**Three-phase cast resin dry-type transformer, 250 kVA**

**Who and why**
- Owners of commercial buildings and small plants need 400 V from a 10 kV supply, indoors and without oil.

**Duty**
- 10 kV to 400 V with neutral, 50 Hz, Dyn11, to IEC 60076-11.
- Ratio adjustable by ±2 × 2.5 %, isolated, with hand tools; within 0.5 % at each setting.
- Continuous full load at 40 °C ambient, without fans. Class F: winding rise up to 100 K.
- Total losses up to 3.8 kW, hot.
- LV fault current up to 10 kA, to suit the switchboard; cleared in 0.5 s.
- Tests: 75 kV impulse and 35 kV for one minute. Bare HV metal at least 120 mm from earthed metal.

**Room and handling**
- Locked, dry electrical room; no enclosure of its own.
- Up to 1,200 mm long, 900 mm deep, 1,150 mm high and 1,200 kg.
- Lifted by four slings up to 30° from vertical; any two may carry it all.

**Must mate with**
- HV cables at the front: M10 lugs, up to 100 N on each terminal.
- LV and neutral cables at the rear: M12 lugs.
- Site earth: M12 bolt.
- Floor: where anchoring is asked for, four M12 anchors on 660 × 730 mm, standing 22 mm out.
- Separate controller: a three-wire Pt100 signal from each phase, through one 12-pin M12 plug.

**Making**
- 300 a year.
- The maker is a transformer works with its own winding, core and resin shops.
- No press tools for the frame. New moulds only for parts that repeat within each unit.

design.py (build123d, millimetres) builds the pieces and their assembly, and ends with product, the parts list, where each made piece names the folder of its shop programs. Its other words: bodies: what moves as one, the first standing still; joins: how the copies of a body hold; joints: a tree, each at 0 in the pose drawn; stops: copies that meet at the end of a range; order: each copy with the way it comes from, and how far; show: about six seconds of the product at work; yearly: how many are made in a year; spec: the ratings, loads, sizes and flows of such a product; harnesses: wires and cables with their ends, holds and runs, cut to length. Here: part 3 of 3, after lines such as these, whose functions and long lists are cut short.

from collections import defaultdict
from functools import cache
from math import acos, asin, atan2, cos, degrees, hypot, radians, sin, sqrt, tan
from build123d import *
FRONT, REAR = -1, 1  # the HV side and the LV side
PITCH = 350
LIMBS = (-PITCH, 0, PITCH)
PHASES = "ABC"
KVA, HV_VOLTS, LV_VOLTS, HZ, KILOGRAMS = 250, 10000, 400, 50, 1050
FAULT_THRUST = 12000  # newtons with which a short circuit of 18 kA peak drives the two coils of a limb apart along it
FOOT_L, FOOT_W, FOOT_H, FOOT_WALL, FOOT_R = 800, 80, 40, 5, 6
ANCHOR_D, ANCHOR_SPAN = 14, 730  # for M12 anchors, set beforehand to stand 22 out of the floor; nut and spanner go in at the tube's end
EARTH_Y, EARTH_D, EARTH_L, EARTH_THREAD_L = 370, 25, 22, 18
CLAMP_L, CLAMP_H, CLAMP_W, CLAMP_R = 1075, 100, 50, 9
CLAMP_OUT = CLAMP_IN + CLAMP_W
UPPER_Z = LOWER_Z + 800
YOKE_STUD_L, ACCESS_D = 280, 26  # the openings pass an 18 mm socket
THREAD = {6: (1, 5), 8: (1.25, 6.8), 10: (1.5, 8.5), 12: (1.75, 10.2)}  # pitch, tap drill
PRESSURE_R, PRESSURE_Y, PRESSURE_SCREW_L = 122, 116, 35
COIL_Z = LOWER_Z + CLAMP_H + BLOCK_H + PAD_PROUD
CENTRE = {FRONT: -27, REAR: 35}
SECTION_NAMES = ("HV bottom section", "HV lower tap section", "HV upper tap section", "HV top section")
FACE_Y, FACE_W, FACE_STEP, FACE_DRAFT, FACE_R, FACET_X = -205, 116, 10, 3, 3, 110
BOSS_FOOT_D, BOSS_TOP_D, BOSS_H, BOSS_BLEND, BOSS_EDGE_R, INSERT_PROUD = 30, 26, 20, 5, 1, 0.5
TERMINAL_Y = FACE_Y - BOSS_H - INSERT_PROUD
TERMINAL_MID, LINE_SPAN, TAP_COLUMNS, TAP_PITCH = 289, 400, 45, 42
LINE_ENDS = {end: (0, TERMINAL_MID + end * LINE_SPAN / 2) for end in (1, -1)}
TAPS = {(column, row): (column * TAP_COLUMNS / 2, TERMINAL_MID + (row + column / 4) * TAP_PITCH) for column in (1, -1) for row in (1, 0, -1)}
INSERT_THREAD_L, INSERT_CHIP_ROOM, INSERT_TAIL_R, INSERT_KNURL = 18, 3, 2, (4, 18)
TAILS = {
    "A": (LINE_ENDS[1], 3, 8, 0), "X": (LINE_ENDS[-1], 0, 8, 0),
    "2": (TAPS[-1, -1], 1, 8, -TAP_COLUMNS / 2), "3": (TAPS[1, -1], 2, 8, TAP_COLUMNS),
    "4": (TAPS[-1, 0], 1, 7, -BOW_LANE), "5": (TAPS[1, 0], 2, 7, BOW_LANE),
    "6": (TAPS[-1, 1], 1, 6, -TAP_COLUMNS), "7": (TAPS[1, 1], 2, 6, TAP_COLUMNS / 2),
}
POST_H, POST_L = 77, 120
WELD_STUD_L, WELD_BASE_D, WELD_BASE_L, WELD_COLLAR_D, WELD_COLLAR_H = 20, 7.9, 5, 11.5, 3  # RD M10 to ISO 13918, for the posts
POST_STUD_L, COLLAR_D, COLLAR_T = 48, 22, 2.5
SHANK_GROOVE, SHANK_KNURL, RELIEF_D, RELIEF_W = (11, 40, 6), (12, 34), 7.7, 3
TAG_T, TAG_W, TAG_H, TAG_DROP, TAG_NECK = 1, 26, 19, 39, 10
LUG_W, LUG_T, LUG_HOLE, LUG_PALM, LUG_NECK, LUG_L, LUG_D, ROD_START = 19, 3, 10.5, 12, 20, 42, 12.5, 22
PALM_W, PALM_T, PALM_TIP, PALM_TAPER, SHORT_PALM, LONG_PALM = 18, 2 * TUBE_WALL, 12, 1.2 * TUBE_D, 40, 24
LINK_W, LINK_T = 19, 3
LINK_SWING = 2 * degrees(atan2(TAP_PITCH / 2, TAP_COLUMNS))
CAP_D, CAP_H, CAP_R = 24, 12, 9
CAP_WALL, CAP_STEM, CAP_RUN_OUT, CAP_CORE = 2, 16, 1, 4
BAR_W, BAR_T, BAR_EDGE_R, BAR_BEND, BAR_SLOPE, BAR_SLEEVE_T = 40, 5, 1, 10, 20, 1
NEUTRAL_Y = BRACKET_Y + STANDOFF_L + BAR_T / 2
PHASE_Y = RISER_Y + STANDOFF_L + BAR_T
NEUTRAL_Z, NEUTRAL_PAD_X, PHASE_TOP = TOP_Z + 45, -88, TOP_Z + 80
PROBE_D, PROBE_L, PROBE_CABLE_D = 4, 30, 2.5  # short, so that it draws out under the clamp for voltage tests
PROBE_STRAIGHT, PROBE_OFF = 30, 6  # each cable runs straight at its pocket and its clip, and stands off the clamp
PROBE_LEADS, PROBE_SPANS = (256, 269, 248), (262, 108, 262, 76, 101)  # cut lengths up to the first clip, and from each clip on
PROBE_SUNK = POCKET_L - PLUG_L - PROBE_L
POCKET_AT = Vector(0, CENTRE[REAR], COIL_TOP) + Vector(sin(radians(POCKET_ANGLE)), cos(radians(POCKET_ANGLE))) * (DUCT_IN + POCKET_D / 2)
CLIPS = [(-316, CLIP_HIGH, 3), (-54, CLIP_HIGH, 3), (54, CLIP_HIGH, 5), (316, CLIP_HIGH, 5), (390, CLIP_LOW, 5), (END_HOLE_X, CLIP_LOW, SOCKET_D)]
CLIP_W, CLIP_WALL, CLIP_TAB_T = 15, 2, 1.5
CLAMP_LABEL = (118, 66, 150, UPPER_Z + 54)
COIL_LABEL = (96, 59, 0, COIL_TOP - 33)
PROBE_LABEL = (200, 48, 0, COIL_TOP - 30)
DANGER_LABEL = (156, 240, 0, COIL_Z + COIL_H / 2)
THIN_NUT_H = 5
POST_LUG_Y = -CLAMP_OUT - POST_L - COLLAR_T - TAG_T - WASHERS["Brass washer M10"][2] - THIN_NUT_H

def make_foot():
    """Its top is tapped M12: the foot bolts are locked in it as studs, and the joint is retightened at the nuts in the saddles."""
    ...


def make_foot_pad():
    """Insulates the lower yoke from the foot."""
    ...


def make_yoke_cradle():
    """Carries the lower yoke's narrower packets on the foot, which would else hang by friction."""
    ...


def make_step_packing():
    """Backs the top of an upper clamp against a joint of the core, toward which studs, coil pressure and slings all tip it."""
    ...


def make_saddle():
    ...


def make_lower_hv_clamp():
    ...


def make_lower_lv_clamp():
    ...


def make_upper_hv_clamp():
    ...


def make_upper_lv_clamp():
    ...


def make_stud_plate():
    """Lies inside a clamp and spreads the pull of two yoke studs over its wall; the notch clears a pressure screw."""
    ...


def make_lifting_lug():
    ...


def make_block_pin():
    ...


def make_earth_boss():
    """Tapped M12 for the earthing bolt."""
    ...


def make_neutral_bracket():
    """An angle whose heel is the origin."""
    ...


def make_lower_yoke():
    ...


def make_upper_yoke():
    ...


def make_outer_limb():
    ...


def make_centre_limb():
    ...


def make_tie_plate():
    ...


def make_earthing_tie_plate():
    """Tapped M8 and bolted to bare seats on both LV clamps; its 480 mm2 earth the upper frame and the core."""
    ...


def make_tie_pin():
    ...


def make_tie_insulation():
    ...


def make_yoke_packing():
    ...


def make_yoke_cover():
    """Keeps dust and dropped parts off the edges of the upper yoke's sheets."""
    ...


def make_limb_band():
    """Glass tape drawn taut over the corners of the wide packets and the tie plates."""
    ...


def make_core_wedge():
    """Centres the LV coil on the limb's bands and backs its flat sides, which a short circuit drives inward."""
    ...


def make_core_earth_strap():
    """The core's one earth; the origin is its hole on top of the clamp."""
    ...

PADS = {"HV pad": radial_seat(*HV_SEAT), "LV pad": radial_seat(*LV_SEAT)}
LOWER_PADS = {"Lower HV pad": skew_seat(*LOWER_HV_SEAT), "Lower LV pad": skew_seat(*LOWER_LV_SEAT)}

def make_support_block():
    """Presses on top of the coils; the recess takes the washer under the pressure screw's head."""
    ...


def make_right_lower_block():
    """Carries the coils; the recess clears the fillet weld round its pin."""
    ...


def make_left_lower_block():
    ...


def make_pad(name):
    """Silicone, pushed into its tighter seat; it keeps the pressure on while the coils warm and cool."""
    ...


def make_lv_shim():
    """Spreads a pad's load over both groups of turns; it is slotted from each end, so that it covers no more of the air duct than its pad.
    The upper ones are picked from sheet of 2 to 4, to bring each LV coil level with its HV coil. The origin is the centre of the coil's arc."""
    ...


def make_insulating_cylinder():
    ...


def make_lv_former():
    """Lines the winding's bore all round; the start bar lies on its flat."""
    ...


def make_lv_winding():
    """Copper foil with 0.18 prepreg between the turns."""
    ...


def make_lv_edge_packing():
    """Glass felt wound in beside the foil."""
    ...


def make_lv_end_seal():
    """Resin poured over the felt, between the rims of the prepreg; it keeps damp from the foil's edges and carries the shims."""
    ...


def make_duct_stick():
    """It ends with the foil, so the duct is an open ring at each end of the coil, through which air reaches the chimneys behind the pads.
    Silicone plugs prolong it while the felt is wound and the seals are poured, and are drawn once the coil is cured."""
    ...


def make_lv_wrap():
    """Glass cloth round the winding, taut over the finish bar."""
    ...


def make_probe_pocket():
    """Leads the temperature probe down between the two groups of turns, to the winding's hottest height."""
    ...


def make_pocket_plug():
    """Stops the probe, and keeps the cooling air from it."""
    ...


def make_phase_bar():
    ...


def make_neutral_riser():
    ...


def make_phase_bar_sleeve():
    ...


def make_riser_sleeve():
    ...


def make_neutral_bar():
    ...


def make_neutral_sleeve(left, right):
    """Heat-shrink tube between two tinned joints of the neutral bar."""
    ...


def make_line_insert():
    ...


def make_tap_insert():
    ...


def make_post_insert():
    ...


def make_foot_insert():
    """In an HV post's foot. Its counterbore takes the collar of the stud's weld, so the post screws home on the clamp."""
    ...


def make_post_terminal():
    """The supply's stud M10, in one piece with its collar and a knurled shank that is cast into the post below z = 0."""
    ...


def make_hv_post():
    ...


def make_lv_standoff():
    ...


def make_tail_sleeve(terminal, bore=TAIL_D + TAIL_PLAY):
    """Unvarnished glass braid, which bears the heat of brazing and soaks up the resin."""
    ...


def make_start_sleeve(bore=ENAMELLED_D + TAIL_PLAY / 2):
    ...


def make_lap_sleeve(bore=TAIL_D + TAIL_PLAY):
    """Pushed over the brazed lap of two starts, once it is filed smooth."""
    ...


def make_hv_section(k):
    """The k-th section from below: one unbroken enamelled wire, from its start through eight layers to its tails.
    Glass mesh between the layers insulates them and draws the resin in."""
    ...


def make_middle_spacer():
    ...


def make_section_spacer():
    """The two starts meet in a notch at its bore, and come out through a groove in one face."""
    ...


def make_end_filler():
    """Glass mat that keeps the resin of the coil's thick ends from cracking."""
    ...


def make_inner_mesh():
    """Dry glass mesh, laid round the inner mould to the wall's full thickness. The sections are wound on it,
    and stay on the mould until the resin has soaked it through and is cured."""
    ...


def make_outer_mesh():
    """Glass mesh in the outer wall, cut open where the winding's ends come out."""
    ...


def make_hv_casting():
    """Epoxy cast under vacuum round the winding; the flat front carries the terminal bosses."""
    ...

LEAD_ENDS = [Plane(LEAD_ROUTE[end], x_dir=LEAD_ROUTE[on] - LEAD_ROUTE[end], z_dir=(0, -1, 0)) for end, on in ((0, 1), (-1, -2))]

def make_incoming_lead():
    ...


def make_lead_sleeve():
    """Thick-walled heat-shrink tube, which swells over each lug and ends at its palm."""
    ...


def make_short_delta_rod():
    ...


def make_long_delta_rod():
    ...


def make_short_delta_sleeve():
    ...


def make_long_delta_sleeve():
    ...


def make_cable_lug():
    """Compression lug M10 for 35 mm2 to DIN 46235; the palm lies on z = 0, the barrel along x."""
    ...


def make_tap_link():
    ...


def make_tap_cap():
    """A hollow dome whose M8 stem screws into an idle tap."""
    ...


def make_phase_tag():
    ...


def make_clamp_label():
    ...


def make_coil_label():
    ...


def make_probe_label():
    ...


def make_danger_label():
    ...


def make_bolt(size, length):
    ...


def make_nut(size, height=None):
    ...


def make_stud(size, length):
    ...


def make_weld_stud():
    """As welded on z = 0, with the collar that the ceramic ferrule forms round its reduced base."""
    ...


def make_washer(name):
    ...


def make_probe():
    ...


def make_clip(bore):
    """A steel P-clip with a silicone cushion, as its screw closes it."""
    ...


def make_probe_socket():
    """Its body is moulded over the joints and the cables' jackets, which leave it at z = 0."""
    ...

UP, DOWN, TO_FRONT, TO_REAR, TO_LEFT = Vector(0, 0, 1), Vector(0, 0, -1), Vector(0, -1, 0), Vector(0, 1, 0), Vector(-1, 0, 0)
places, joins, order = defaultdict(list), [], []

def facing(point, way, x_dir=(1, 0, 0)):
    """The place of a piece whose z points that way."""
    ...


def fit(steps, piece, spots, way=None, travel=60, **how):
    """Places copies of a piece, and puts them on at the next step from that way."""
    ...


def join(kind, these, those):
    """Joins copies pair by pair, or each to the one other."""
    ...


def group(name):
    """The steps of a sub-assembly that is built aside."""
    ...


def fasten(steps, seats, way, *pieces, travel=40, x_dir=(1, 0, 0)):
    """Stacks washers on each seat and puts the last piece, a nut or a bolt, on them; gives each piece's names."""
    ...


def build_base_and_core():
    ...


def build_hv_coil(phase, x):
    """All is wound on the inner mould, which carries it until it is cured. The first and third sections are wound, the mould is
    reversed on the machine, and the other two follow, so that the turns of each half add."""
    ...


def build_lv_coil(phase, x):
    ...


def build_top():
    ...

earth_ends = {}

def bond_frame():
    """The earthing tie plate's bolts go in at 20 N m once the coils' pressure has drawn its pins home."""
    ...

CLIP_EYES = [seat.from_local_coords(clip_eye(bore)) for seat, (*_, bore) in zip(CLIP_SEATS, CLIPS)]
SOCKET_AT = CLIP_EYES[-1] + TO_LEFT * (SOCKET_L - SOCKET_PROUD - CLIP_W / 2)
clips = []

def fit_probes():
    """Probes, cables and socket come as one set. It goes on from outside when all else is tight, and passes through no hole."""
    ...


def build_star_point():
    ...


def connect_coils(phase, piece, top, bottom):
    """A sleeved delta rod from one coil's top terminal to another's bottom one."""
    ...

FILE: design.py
def connect_post(phase, palm):
    """A sleeved lead with a lug crimped on each end; palm is where its upper lug lies."""
    steps = group(f"lead {phase}")
    spot = Pos(palm + TO_FRONT * (LUG_D / 2))
    conductor = fit(steps, "Incoming lead", spot)
    for end in LEAD_ENDS:
        join("crimp", fit(steps, "Cable lug", Pos(palm) * end.location, -end.x_dir, 30), conductor)
    join("press", fit(steps, f"Lead sleeve {phase}", spot, along=conductor[0]), conductor)  # shrunk on by heat
    order.append({"put": [f"@lead {phase}"], "from": list(TO_FRONT), "travel": 200})


def build_delta():
    posts = [Vector(x, -CLAMP_OUT - POST_L - COLLAR_T, UPPER_Z + POST_H) for x in LIMBS]
    tops, bottoms = ([Vector(x, TERMINAL_Y, COIL_Z + LINE_ENDS[end][1]) for x in LIMBS] for end in (1, -1))
    fit(order, "Phase tag", [facing(p, TO_FRONT) for p in posts], TO_FRONT)
    fasten(order, [p + TO_FRONT * TAG_T for p in posts], TO_FRONT, "Brass washer M10", "Brass thin nut M10", travel=60)  # the tag stays fast when the lead comes off
    for k, piece in ((1, "Short delta rod"), (2, "Short delta rod"), (0, "Long delta rod")):
        connect_coils(PHASES[k], piece, tops[k], bottoms[k - 1])
    for phase, p in zip(PHASES, posts):
        connect_post(phase, Vector(p.X, POST_LUG_Y, p.Z))
    fasten(order, [p + TO_FRONT * (PALM_T + LUG_T) for p in tops], TO_FRONT, "Brass washer M10", "Spring washer M10", "Terminal bolt M10x25")
    fasten(order, [p + TO_FRONT * PALM_T for p in bottoms], TO_FRONT, "Brass washer M10", "Spring washer M10", "Bolt M10x20")
    fasten(order, [(p.X, POST_LUG_Y - LUG_T, p.Z) for p in posts], TO_FRONT,
           "Brass washer M10", "Brass nut M10", "Brass washer M10", "Spring washer M10", "Brass nut M10", travel=60)


TAP_THREAD = THREAD[8][0]
SLACKEN, BOLT_OUT, CAP_OUT = 360, 14 * 360, 18 * 360
CAP_ANGLE = degrees(asin((LINK_W + CAP_D) / 2 / TAP_PITCH))  # the link meets the caps above and below its pivot
LINK_RANGE = [LINK_SWING / 2 + end * (90 - CAP_ANGLE) for end in (-1, 1)]
bodies, joints, stops = {"frame": []}, [], []


def build_tap_changer(phase, x):
    """Off circuit: the pivot bolt is slackened, the other bolt and a cap come out, and the link swings to the next tap."""
    tap = {key: Vector(x + across, TERMINAL_Y, COIL_Z + z) for key, (across, z) in TAPS.items()}
    pivot, free, following = tap[1, 0], tap[-1, 0], tap[-1, 1]
    link = fit(order, "Tap link", facing(pivot, TO_FRONT, free - pivot), TO_FRONT, 30)
    washers, bolts = fasten(order, [p + TO_FRONT * LINK_T for p in (pivot, free)], TO_FRONT, "Conical washer M8", "Tap bolt", travel=25)
    idle = [following, tap[-1, -1], tap[1, 1], tap[1, -1]]
    caps = fit(order, "Tap cap", [facing(p + TO_REAR * INSERT_PROUD, TO_FRONT) for p in idle], TO_FRONT, 25)
    pivot_bolt, swing, tap_bolt, cap = (f"{name} {phase}" for name in ("pivot bolt", "tap link", "tap bolt", "tap cap"))
    # The hinge reaches two of the link's five places. The fitter takes the link right off, bolts it across any two neighbouring taps
    # and moves the caps to the other four; the washers stay with the link
    bodies.update({pivot_bolt: bolts[:1], swing: link + washers, tap_bolt: bolts[1:], cap: caps[:1]})
    screw = {"type": "screw", "axis": list(TO_FRONT), "pitch": TAP_THREAD}
    joints.extend([
        {"name": pivot_bolt, "on": "frame", "moves": pivot_bolt, "at": list(pivot), "range": [0, BOLT_OUT], "comes_out": True, **screw},
        {"name": cap, "on": "frame", "moves": cap, "at": list(following), "range": [0, CAP_OUT], "comes_out": True, **screw},
        {"name": swing, "type": "hinge", "on": "frame", "moves": swing, "at": list(pivot), "axis": list(TO_REAR), "range": LINK_RANGE,
         "after": {pivot_bolt: SLACKEN, tap_bolt: BOLT_OUT, cap: CAP_OUT}, "holds_by": [washers[0], bolts[0]]},
        {"name": tap_bolt, "on": "frame", "moves": tap_bolt, "at": list(free), "range": [0, BOLT_OUT], "comes_out": True, **screw},
    ])
    stops.extend({"joint": swing, "at": angle, "between": [link[0], name]} for angle, name in zip(LINK_RANGE, (caps[3], caps[2])))


def stick_labels():
    for piece, (_, _, x, z), y, host in (("Clamp label", CLAMP_LABEL, -CLAMP_OUT, "Upper HV clamp-1"), ("Coil label", COIL_LABEL, FACE_Y, "HV casting-2")):
        join("glue", fit(order, piece, facing((x, y, z), TO_FRONT), TO_FRONT), [host])
    for piece, (_, _, x, z) in (("Probe label", PROBE_LABEL), ("Danger label", DANGER_LABEL)):
        join("glue", fit(order, piece, Pos(x, CENTRE[REAR], z), TO_REAR), ["HV casting-2"])


build_base_and_core()
for limb in zip(PHASES, LIMBS):
    build_hv_coil(*limb)
    build_lv_coil(*limb)
build_top()
bond_frame()
build_star_point()
stick_labels()
for limb in zip(PHASES, LIMBS):
    build_tap_changer(*limb)
build_delta()
fit_probes()


def copies(piece, shape):
    return [spot * shape for spot in places[piece]]


if __name__ == "__main__":
    assembly = Compound(children=[
        *copies("Foot", make_foot()),  # Foot
        *copies("Foot pad", make_foot_pad()),  # Foot pad
        *copies("Yoke cradle", make_yoke_cradle()),  # Yoke cradle
        *copies("Saddle", make_saddle()),  # Saddle
        *copies("Lower HV clamp", make_lower_hv_clamp()),  # Lower HV clamp
        *copies("Lower LV clamp", make_lower_lv_clamp()),  # Lower LV clamp
        *copies("Upper HV clamp", make_upper_hv_clamp()),  # Upper HV clamp
        *copies("Upper LV clamp", make_upper_lv_clamp()),  # Upper LV clamp
        *copies("Stud plate", make_stud_plate()),  # Stud plate
        *copies("Lifting lug", make_lifting_lug()),  # Lifting lug
        *copies("Block pin", make_block_pin()),  # Block pin
        *copies("Earth boss", make_earth_boss()),  # Earth boss
        *copies("Neutral bracket", make_neutral_bracket()),  # Neutral bracket
        *copies("Lower yoke", make_lower_yoke()),  # Lower yoke
        *copies("Upper yoke", make_upper_yoke()),  # Upper yoke
        *copies("Outer limb", make_outer_limb()),  # Outer limb
        *copies("Centre limb", make_centre_limb()),  # Centre limb
        *copies("Tie plate", make_tie_plate()),  # Tie plate
        *copies("Earthing tie plate", make_earthing_tie_plate()),  # Earthing tie plate
        *copies("Tie pin", make_tie_pin()),  # Tie pin
        *copies("Tie insulation", make_tie_insulation()),  # Tie insulation
        *copies("Yoke packing", make_yoke_packing()),  # Yoke packing
        *copies("Step packing", make_step_packing()),  # Step packing
        *copies("Yoke cover", make_yoke_cover()),  # Yoke cover
        *copies("Limb band", make_limb_band()),  # Limb band
        *copies("Core wedge", make_core_wedge()),  # Core wedge
        *copies("Core earth strap", make_core_earth_strap()),  # Core earth strap
        *copies("Support block", make_support_block()),  # Support block
        *copies("HV pad", make_pad("HV pad")),  # HV pad
        *copies("LV pad", make_pad("LV pad")),  # LV pad
        *copies("Left lower block", make_left_lower_block()),  # Left lower block
        *copies("Right lower block", make_right_lower_block()),  # Right lower block
        *copies("Lower HV pad", make_pad("Lower HV pad")),  # Lower HV pad
        *copies("Lower LV pad", make_pad("Lower LV pad")),  # Lower LV pad
        *copies("Insulating cylinder", make_insulating_cylinder()),  # Insulating cylinder
        *copies("LV former", make_lv_former()),  # LV former
        *copies("LV winding", make_lv_winding()),  # LV winding
        *copies("LV edge packing", make_lv_edge_packing()),  # LV edge packing
        *copies("LV end seal", make_lv_end_seal()),  # LV end seal
        *copies("LV shim", make_lv_shim()),  # LV shim
        *copies("Duct stick", make_duct_stick()),  # Duct stick
        *copies("LV wrap", make_lv_wrap()),  # LV wrap
        *copies("Probe pocket", make_probe_pocket()),  # Probe pocket
        *copies("Pocket plug", make_pocket_plug()),  # Pocket plug
        *copies("Phase bar", make_phase_bar()),  # Phase bar
        *copies("Neutral riser", make_neutral_riser()),  # Neutral riser
        *copies("Neutral bar", make_neutral_bar()),  # Neutral bar
        *copies("LV stand-off", make_lv_standoff()),  # LV stand-off
        *copies("HV post", make_hv_post()),  # HV post
        *copies("Post terminal", make_post_terminal()),  # Post terminal
        *copies("Post insert", make_post_insert()),  # Post insert
        *copies("Foot insert", make_foot_insert()),  # Foot insert
        *copies("Line insert", make_line_insert()),  # Line insert
        *copies("Tap insert", make_tap_insert()),  # Tap insert
        *copies("HV bottom section", make_hv_section(0)),  # HV bottom section
        *copies("HV lower tap section", make_hv_section(1)),  # HV lower tap section
        *copies("HV upper tap section", make_hv_section(2)),  # HV upper tap section
        *copies("HV top section", make_hv_section(3)),  # HV top section
        *copies("Start sleeve", make_start_sleeve()),  # Start sleeve

        *copies("Lap sleeve", make_lap_sleeve()),  # Lap sleeve
        *copies("Tail sleeve A", make_tail_sleeve("A")),  # Tail sleeve A
        *copies("Tail sleeve X", make_tail_sleeve("X")),  # Tail sleeve X
        *copies("Tail sleeve 2", make_tail_sleeve("2")),  # Tail sleeve 2
        *copies("Tail sleeve 3", make_tail_sleeve("3")),  # Tail sleeve 3
        *copies("Tail sleeve 4", make_tail_sleeve("4")),  # Tail sleeve 4
        *copies("Tail sleeve 5", make_tail_sleeve("5")),  # Tail sleeve 5
        *copies("Tail sleeve 6", make_tail_sleeve("6")),  # Tail sleeve 6
        *copies("Tail sleeve 7", make_tail_sleeve("7")),  # Tail sleeve 7
        *copies("Section spacer", make_section_spacer()),  # Section spacer
        *copies("Middle spacer", make_middle_spacer()),  # Middle spacer
        *copies("End filler", make_end_filler()),  # End filler
        *copies("Inner mesh", make_inner_mesh()),  # Inner mesh
        *copies("Outer mesh", make_outer_mesh()),  # Outer mesh
        *copies("HV casting", make_hv_casting()),  # HV casting
        *copies("Incoming lead", make_incoming_lead()),  # Incoming lead
        *copies("Short delta rod", make_short_delta_rod()),  # Short delta rod
        *copies("Long delta rod", make_long_delta_rod()),  # Long delta rod
        *copies("Tap link", make_tap_link()),  # Tap link
        *copies("Tap cap", make_tap_cap()),  # Tap cap
        *copies("Phase tag", make_phase_tag()),  # Phase tag
        *copies("Yoke stud", make_stud(12, YOKE_STUD_L)),  # Yoke stud
        *copies("Pressure screw", make_bolt(10, PRESSURE_SCREW_L)),  # Pressure screw
        *copies("Post weld stud", make_weld_stud()),  # Post weld stud
        *copies("Bolt M12x30", make_bolt(12, 30)),  # Bolt M12x30
        *copies("Bolt M12x20", make_bolt(12, 20)),  # Bolt M12x20
        *copies("Bolt M10x25", make_bolt(10, 25)),  # Bolt M10x25
        *copies("Bolt M10x16", make_bolt(10, 16)),  # Bolt M10x16
        *copies("Bolt M8x16", make_bolt(8, 16)),  # Bolt M8x16
        *copies("Bolt M6x10", make_bolt(6, 10)),  # Bolt M6x10
        *copies("Bolt M10x20", make_bolt(10, 20)),  # Bolt M10x20
        *copies("Terminal bolt M10x25", make_bolt(10, 25)),  # Terminal bolt M10x25
        *copies("Tap bolt", make_bolt(8, 16)),  # Tap bolt
        *copies("Nut M12", make_nut(12)),  # Nut M12
        *copies("Nut M10", make_nut(10)),  # Nut M10
        *copies("Brass thin nut M10", make_nut(10, THIN_NUT_H)),  # Brass thin nut M10
        *copies("Brass nut M10", make_nut(10)),  # Brass nut M10
        *copies("Washer M12", make_washer("Washer M12")),  # Washer M12
        *copies("Washer M8", make_washer("Washer M8")),  # Washer M8
        *copies("Brass washer M10", make_washer("Brass washer M10")),  # Brass washer M10
        *copies("Large washer M10", make_washer("Large washer M10")),  # Large washer M10
        *copies("Spring washer M10", make_washer("Spring washer M10")),  # Spring washer M10
        *copies("Spring washer M12", make_washer("Spring washer M12")),  # Spring washer M12
        *copies("Conical washer M6", make_washer("Conical washer M6")),  # Conical washer M6
        *copies("Conical washer M8", make_washer("Conical washer M8")),  # Conical washer M8
        *copies("Conical washer M10", make_washer("Conical washer M10")),  # Conical washer M10
        *copies("Conical washer M12", make_washer("Conical washer M12")),  # Conical washer M12
        *copies("Cable lug", make_cable_lug()),  # Cable lug
        *copies("Earth lug", make_cable_lug()),  # Earth lug
        *copies("Lead sleeve A", make_lead_sleeve()),  # Lead sleeve A
        *copies("Lead sleeve B", make_lead_sleeve()),  # Lead sleeve B
        *copies("Lead sleeve C", make_lead_sleeve()),  # Lead sleeve C
        *copies("Delta sleeve A", make_long_delta_sleeve()),  # Delta sleeve A
        *copies("Delta sleeve B", make_short_delta_sleeve()),  # Delta sleeve B
        *copies("Delta sleeve C", make_short_delta_sleeve()),  # Delta sleeve C
        *copies("Phase bar sleeve A", make_phase_bar_sleeve()),  # Phase bar sleeve A
        *copies("Phase bar sleeve B", make_phase_bar_sleeve()),  # Phase bar sleeve B
        *copies("Phase bar sleeve C", make_phase_bar_sleeve()),  # Phase bar sleeve C
        *copies("Riser sleeve", make_riser_sleeve()),  # Riser sleeve
        *copies("Neutral sleeve short", make_neutral_sleeve(NEUTRAL_PAD_X, 0)),  # Neutral sleeve short
        *copies("Neutral sleeve medium", make_neutral_sleeve(-PITCH, NEUTRAL_PAD_X)),  # Neutral sleeve medium
        *copies("Neutral sleeve long", make_neutral_sleeve(0, PITCH)),  # Neutral sleeve long
        *copies("Clamp label", make_clamp_label()),  # Clamp label
        *copies("Coil label", make_coil_label()),  # Coil label
        *copies("Probe label", make_probe_label()),  # Probe label
        *copies("Danger label", make_danger_label()),  # Danger label
        *copies("Temperature probe", make_probe()),  # Temperature probe
        *copies("Cable clip 3", make_clip(3)),  # Cable clip 3
        *copies("Cable clip 5", make_clip(5)),  # Cable clip 5
        *copies("Cable clip 15", make_clip(15)),  # Cable clip 15
        *copies("Probe socket", make_probe_socket()),  # Probe socket
    ])

BLUE, RESIN, BLACK, TINNED, YELLOW_ZINC = "#1d49a6 paint", "#c20e2c plastic", "#1e1e20 plastic", "tin", "brass"
GLASS, WHITE, BROWN, OLIVE, CORE_PAINT = "#cfc9a8 plastic", "#e8e4dc plastic", "#a9684a plastic", "#8a7a48 plastic", "#25282a paint"
PHASE_COLOUR = {"A": "#eed64a plastic", "B": "#22a06a plastic", "C": "#b8352e plastic"}
STEEL, COPPER, EPOXY, GLASS_CLOTH, BOARD = "mild steel S235", "copper ETP", "cast epoxy", "insulation winding", "G10 laminate"
CLAMP_STEEL, CORE_STEEL, PROFILE = "structural steel S355", "grain-oriented electrical steel", "pultruded GRP"
# The wound insulation is glass: mesh, mat, felt, tape and epoxy-bonded cloth; the saddles are of the cold-forming S355MC
MADE = {
    "Foot": (STEEL, BLUE), "Foot pad": (BOARD, BROWN), "Yoke cradle": ("GPO-3 laminate", BROWN), "Saddle": (CLAMP_STEEL, BLUE),
    **dict.fromkeys(("Lower HV clamp", "Lower LV clamp", "Upper HV clamp", "Upper LV clamp"), (CLAMP_STEEL, BLUE)),
    "Lifting lug": (CLAMP_STEEL, BLUE), "Block pin": (STEEL, BLUE), "Earth boss": (STEEL, BLUE), "Neutral bracket": (STEEL, BLUE),
    "Lower yoke": (CORE_STEEL, CORE_PAINT), "Upper yoke": (CORE_STEEL, CORE_PAINT),
    "Outer limb": (CORE_STEEL, CORE_PAINT), "Centre limb": (CORE_STEEL, CORE_PAINT),
    **dict.fromkeys(("Tie plate", "Earthing tie plate", "Tie pin", "Stud plate"), (CLAMP_STEEL, "zinc steel")),
    "Tie insulation": (BOARD, OLIVE), "Yoke packing": (BOARD, OLIVE), "Step packing": ("GPO-3 laminate", BROWN), "Yoke cover": (BOARD, GLASS),
    "Limb band": (GLASS_CLOTH, GLASS), "Core wedge": (PROFILE, GLASS), "Core earth strap": (COPPER, TINNED),
    **dict.fromkeys(("Support block", "Left lower block", "Right lower block"), (EPOXY, RESIN)),
    **dict.fromkeys(PADS | LOWER_PADS, ("silicone", "#a8182c rubber")),
    "Insulating cylinder": (GLASS_CLOTH, WHITE),
    "LV former": (GLASS_CLOTH, GLASS), "LV winding": ("copper winding", "copper"), "LV edge packing": (GLASS_CLOTH, GLASS),
    "LV end seal": (EPOXY, RESIN), "LV shim": (BOARD, OLIVE), "Duct stick": (PROFILE, GLASS), "LV wrap": (GLASS_CLOTH, RESIN),
    "Probe pocket": (PROFILE, WHITE), "Pocket plug": (PROFILE, WHITE),
    "Phase bar": (COPPER, TINNED), "Neutral riser": (COPPER, TINNED), "Neutral bar": (COPPER, TINNED),
    "LV stand-off": (EPOXY, RESIN), "HV post": (EPOXY, RESIN),
    **dict.fromkeys(("Post terminal", "Post insert", "Foot insert", "Line insert", "Tap insert"), ("brass C360", "brass")),
    **dict.fromkeys(SECTION_NAMES, ("copper winding", "copper")),
    **dict.fromkeys(("Section spacer", "Middle spacer", "End filler"), (GLASS_CLOTH, GLASS)),
    "Inner mesh": (GLASS_CLOTH, RESIN), "Outer mesh": (GLASS_CLOTH, GLASS), "HV casting": (EPOXY, RESIN),
    "Incoming lead": (COPPER, "copper"), "Short delta rod": (COPPER, "copper"), "Long delta rod": (COPPER, "copper"),
    "Tap link": (COPPER, TINNED), "Tap cap": ("PBT-GF30 V0", "#d01c38 plastic"), "Phase tag": ("aluminium 5052-H32", "aluminium"),
}
BOUGHT = {
    "Yoke stud": {"bought": f"ROD M12x{YOKE_STUD_L}"}, "Pressure screw": {"bought": f"ISO4017 M10x{PRESSURE_SCREW_L}", "finish": YELLOW_ZINC},
    "Post weld stud": {"bought": f"weld stud RD M10 x {WELD_STUD_L} to ISO 13918", "material": STEEL, "finish": "steel",
                       "threads": [{"male": True, "d": 10, "pitch": THREAD[10][0], "from": [0, 0, WELD_BASE_L], "to": [0, 0, WELD_STUD_L]}]},
    "Bolt M12x30": {"bought": "ISO4017 M12x30"}, "Bolt M10x25": {"bought": "ISO4017 M10x25"}, "Bolt M6x10": {"bought": "ISO4017 M6x10"},
    "Bolt M10x20": {"bought": "ISO4017 M10x20", "finish": YELLOW_ZINC}, "Terminal bolt M10x25": {"bought": "ISO4017 M10x25", "finish": YELLOW_ZINC},
    "Bolt M12x20": {"bought": "ISO4017 M12x20"}, "Bolt M10x16": {"bought": "ISO4017 M10x16"}, "Tap bolt": {"bought": "ISO4017 M8x16", "finish": YELLOW_ZINC},
    "Bolt M8x16": {"bought": "ISO4017 M8x16"}, "Washer M8": {"bought": "ISO7089 M8"},
    "Nut M12": {"bought": "ISO4032 M12"}, "Nut M10": {"bought": "ISO4032 M10"},
    "Brass nut M10": {"bought": "ISO4032 M10", "finish": "brass"}, "Brass thin nut M10": {"bought": "ISO4035 M10", "finish": "brass"},
    "Washer M12": {"bought": "ISO7089 M12"}, "Brass washer M10": {"bought": "ISO7089 M10", "finish": "brass"},
    **{name: {"bought": f"{name.lower().replace(' m', ' M')} to {standard}", "material": "steel", "finish": "zinc steel"} for name, standard in (
        ("Large washer M10", "ISO 7093"), ("Spring washer M10", "DIN 127"), ("Spring washer M12", "DIN 127"),
        *((f"Conical washer M{size}", "DIN 6796") for size in (6, 8, 10, 12)))},
    "Cable lug": {"bought": "compression lug 35 mm2 M10 to DIN 46235", "material": "copper", "finish": "copper", "grams": 24},
    "Earth lug": {"bought": "tinned compression lug 35 mm2 M10 to DIN 46235", "material": "copper", "finish": TINNED, "grams": 24},
    **{f"{piece} {phase}": {"bought": f"heat-shrink tube {size}, {colour}, for the {piece.lower().removesuffix(' sleeve')}", "material": "LDPE", "finish": PHASE_COLOUR[phase]}
       for piece, size in (("Lead sleeve", "thick wall 22/6"), ("Delta sleeve", "20/10"), ("Phase bar sleeve", "1 kV 40/20"))
       for phase, colour in zip(PHASES, ("yellow", "green", "red"))},
    **{piece: {"bought": f"heat-shrink tube 1 kV 40/20, black, {length} long", "material": "LDPE", "finish": BLACK}
       for piece, length in (("Riser sleeve", 275), ("Neutral sleeve short", 45), ("Neutral sleeve medium", 220), ("Neutral sleeve long", 305))},
    **{piece: {"bought": f"self-adhesive warning label {size[0]} x {size[1]}", "material": "PET", "finish": "#ecd93c plastic"}
       for piece, size in (("Clamp label", CLAMP_LABEL), ("Coil label", COIL_LABEL), ("Probe label", PROBE_LABEL), ("Danger label", DANGER_LABEL))},
    **{piece: {"bought": f"braided glass fibre sleeving {bore} x 0.5, cut for the {piece.lower()}", "material": "glass fibre fabric", "finish": GLASS, "flexible": True}
       for piece, bore in (("Start sleeve", 2.5), ("Lap sleeve", 5), *((f"Tail sleeve {terminal}", 5) for terminal in TAILS))},
    "Temperature probe": {"bought": "Pt100 temperature sensor, three-wire, 200 C", "material": "stainless steel", "finish": "stainless steel", "grams": 2},
    **{f"Cable clip {bore}": {"bought": f"P-clip {bore} x {CLIP_W} for M6, with silicone cushion", "material": "steel", "finish": "zinc steel"} for *_, bore in CLIPS},
    "Probe socket": {"bought": "moulded cable connector M12 12-pin 30 V, 125 C", "material": "PBT-GF30", "finish": BLACK, "grams": 15},
}
pieces = {name: {"folder": name.lower().replace("-", "").replace(" ", "_"), "material": material, "finish": finish} for name, (material, finish) in MADE.items()}
pieces["Earth boss"]["threads"] = [{"male": False, "d": 12, "pitch": THREAD[12][0], "from": [0, 0, EARTH_L], "to": [0, 0, EARTH_L - EARTH_THREAD_L]}]
pieces["Post terminal"]["threads"] = [
    {"male": True, "d": 10, "pitch": THREAD[10][0], "from": [0, 0, COLLAR_T + RELIEF_W], "to": [0, 0, COLLAR_T + POST_STUD_L]}]
pieces["Tap cap"]["threads"] = [{"male": True, "d": 8, "pitch": TAP_THREAD, "from": [0, 0, CAP_RUN_OUT], "to": [0, 0, -CAP_STEM]}]
pieces["Tap insert"]["threads"] = [{"male": False, "d": 8, "pitch": TAP_THREAD, "from": [0, 0, 0], "to": [0, 0, -INSERT_THREAD_L]}]
for name in ("Riser sleeve", *(f"{piece} sleeve {phase}" for piece in ("Phase bar", "Delta") for phase in PHASES)):
    BOUGHT[name]["flexible"] = True
BOUGHT["Conical washer M8"]["finish"] = YELLOW_ZINC


# Supply: 10 kV, 14.4 A from the network onto the three post studs; leads and rods join the HV coils in delta (8.3 A each).
# Output: 400 V, 361 A from the three phase bars, whose lugs lie upward or sideways; the risers and the neutral bar make the star point.
# Earth (8.6 kA for 0.5 s): the boss on the left foot. A bolted lead of 35 mm2 joins that foot to the lower LV clamp, and the earthing
# tie plate joins this to the upper one; the yoke studs, on bare seats, bond the HV clamps, and one strap earths the core.
# Sensors: a three-wire Pt100 in each LV coil, fed with 1 mA at 5 V by a controller that stands apart. Their cables are clipped along
# the upper LV clamp to a socket that looks out past its end, so that the controller's cable hangs 120 or more from coil C.
def earth_harness():
    return {"name": "Foot earth", "ends": earth_ends, "runs": [{"via": ["clamp", 125, "foot"], "dressed": True}],
            "wires": [["PE", "clamp.1", "foot.1", "35 mm2 green-yellow silicone"]]}


def probe_harness():
    """Each cable rises round the clamp's lower edge to a clip on its right, and bows out there when its probe is drawn.
    A glass sleeve covers them all the way."""
    ends = {"socket": {"on": "Probe socket-1", "by": "mould", "at": list(SOCKET_AT), "out": list(TO_LEFT)}}
    holds = {f"clip {k}": {"by": clip, "at": list(eye), "along": [1, 0, 0]} for k, (clip, eye) in enumerate(zip(clips[:-1], CLIP_EYES), 1)}
    trunk = [item for span in zip(holds, PROBE_SPANS) for item in span]
    runs, cables = [[*trunk, "socket"]], []
    for k, (phase, x) in enumerate(zip(PHASES, LIMBS)):
        mouth = POCKET_AT + Vector(x, 0, 0)
        ends[f"probe {phase}"] = {"on": f"Temperature probe-{k + 1}", "by": "lead", "at": list(mouth + DOWN * PROBE_SUNK), "out": list(UP)}
        rise = [list(mouth + UP * PROBE_STRAIGHT), [mouth.X, CLAMP_OUT + PROBE_OFF, UPPER_Z], list(CLIP_EYES[2 * k] + TO_LEFT * (PROBE_STRAIGHT + CLIP_W / 2))]
        runs.append([f"probe {phase}", PROBE_LEADS[k], *rise, f"clip {2 * k + 1}"])
        cores = [[f"PT{phase}{pin}", str(pin), str(3 * k + pin), colour, 0.001] for pin, colour in enumerate(("white", "red", "red"), 1)]
        cables.append({"kind": "3x0.14 PTFE cable", "d": PROBE_CABLE_D, "from": f"probe {phase}", "to": "socket", "cores": cores})
    return {"name": "Probes", "ends": ends, "holds": holds, "cables": cables, "after": "Probe socket-1",
            "runs": [{"via": via, "cover": "white sleeve", "dressed": True} for via in runs]}


def all_phases(**values):
    return {f"{name.replace('_', ' ')} {phase}": value for name, value in values.items() for phase in PHASES}


product = {
    "name": "Cast resin dry-type transformer 250 kVA",
    "yearly": 300,
    "pieces": {**pieces, **BOUGHT},
    "bodies": bodies,
    "joins": joins,
    "joints": joints,
    "stops": stops,
    "harnesses": [probe_harness(), earth_harness()],
    "order": order,
    "show": [
        {"move": all_phases(pivot_bolt=SLACKEN, tap_bolt=BOLT_OUT, tap_cap=CAP_OUT), "seconds": 1.5},
        {"move": all_phases(tap_link=LINK_SWING), "seconds": 1.5},
        {"move": all_phases(tap_link=0), "seconds": 1.5},
        {"move": all_phases(pivot_bolt=0, tap_bolt=0, tap_cap=0), "seconds": 1.5},
    ],
    "spec": {
        "volts": HV_VOLTS, "amps": 14.4, "hz": HZ, "ka": 8.6, "bil_kv": 75, "watts_lost": 3400, "cooling": "AN", "ip": "IP00",
        "grams": KILOGRAMS * 1000,
        "loads": [*({"on": f"Lifting lug-{k}", "newtons": KILOGRAMS * 10 / 4, "way": list(UP)} for k in (1, 2, 3, 4)),
                  {"on": "HV casting-2", "newtons": FAULT_THRUST, "way": list(DOWN)}, {"on": "LV winding-2", "newtons": FAULT_THRUST, "way": list(UP)}],
        "size": [CLAMP_L, FOOT_L, PHASE_TOP],
        "mates": [*([f"Post terminal-{k}", "stud M10"] for k in (1, 2, 3)),
                  *([f"Phase bar-{k}", "lug M12", [x, PHASE_Y + BAR_T / 2, PHASE_TOP - BAR_W / 2], list(TO_REAR)] for k, x in enumerate(LIMBS, 1)),
                  ["Neutral bar-1", "lug M12", [NEUTRAL_PAD_X, NEUTRAL_Y + BAR_T / 2, NEUTRAL_Z], list(TO_REAR)],
                  ["Earth boss-1", "M12"], ["Foot-1", f"holes {ANCHOR_SPAN}"], ["Foot-2", f"holes {ANCHOR_SPAN}"]],
    },
}
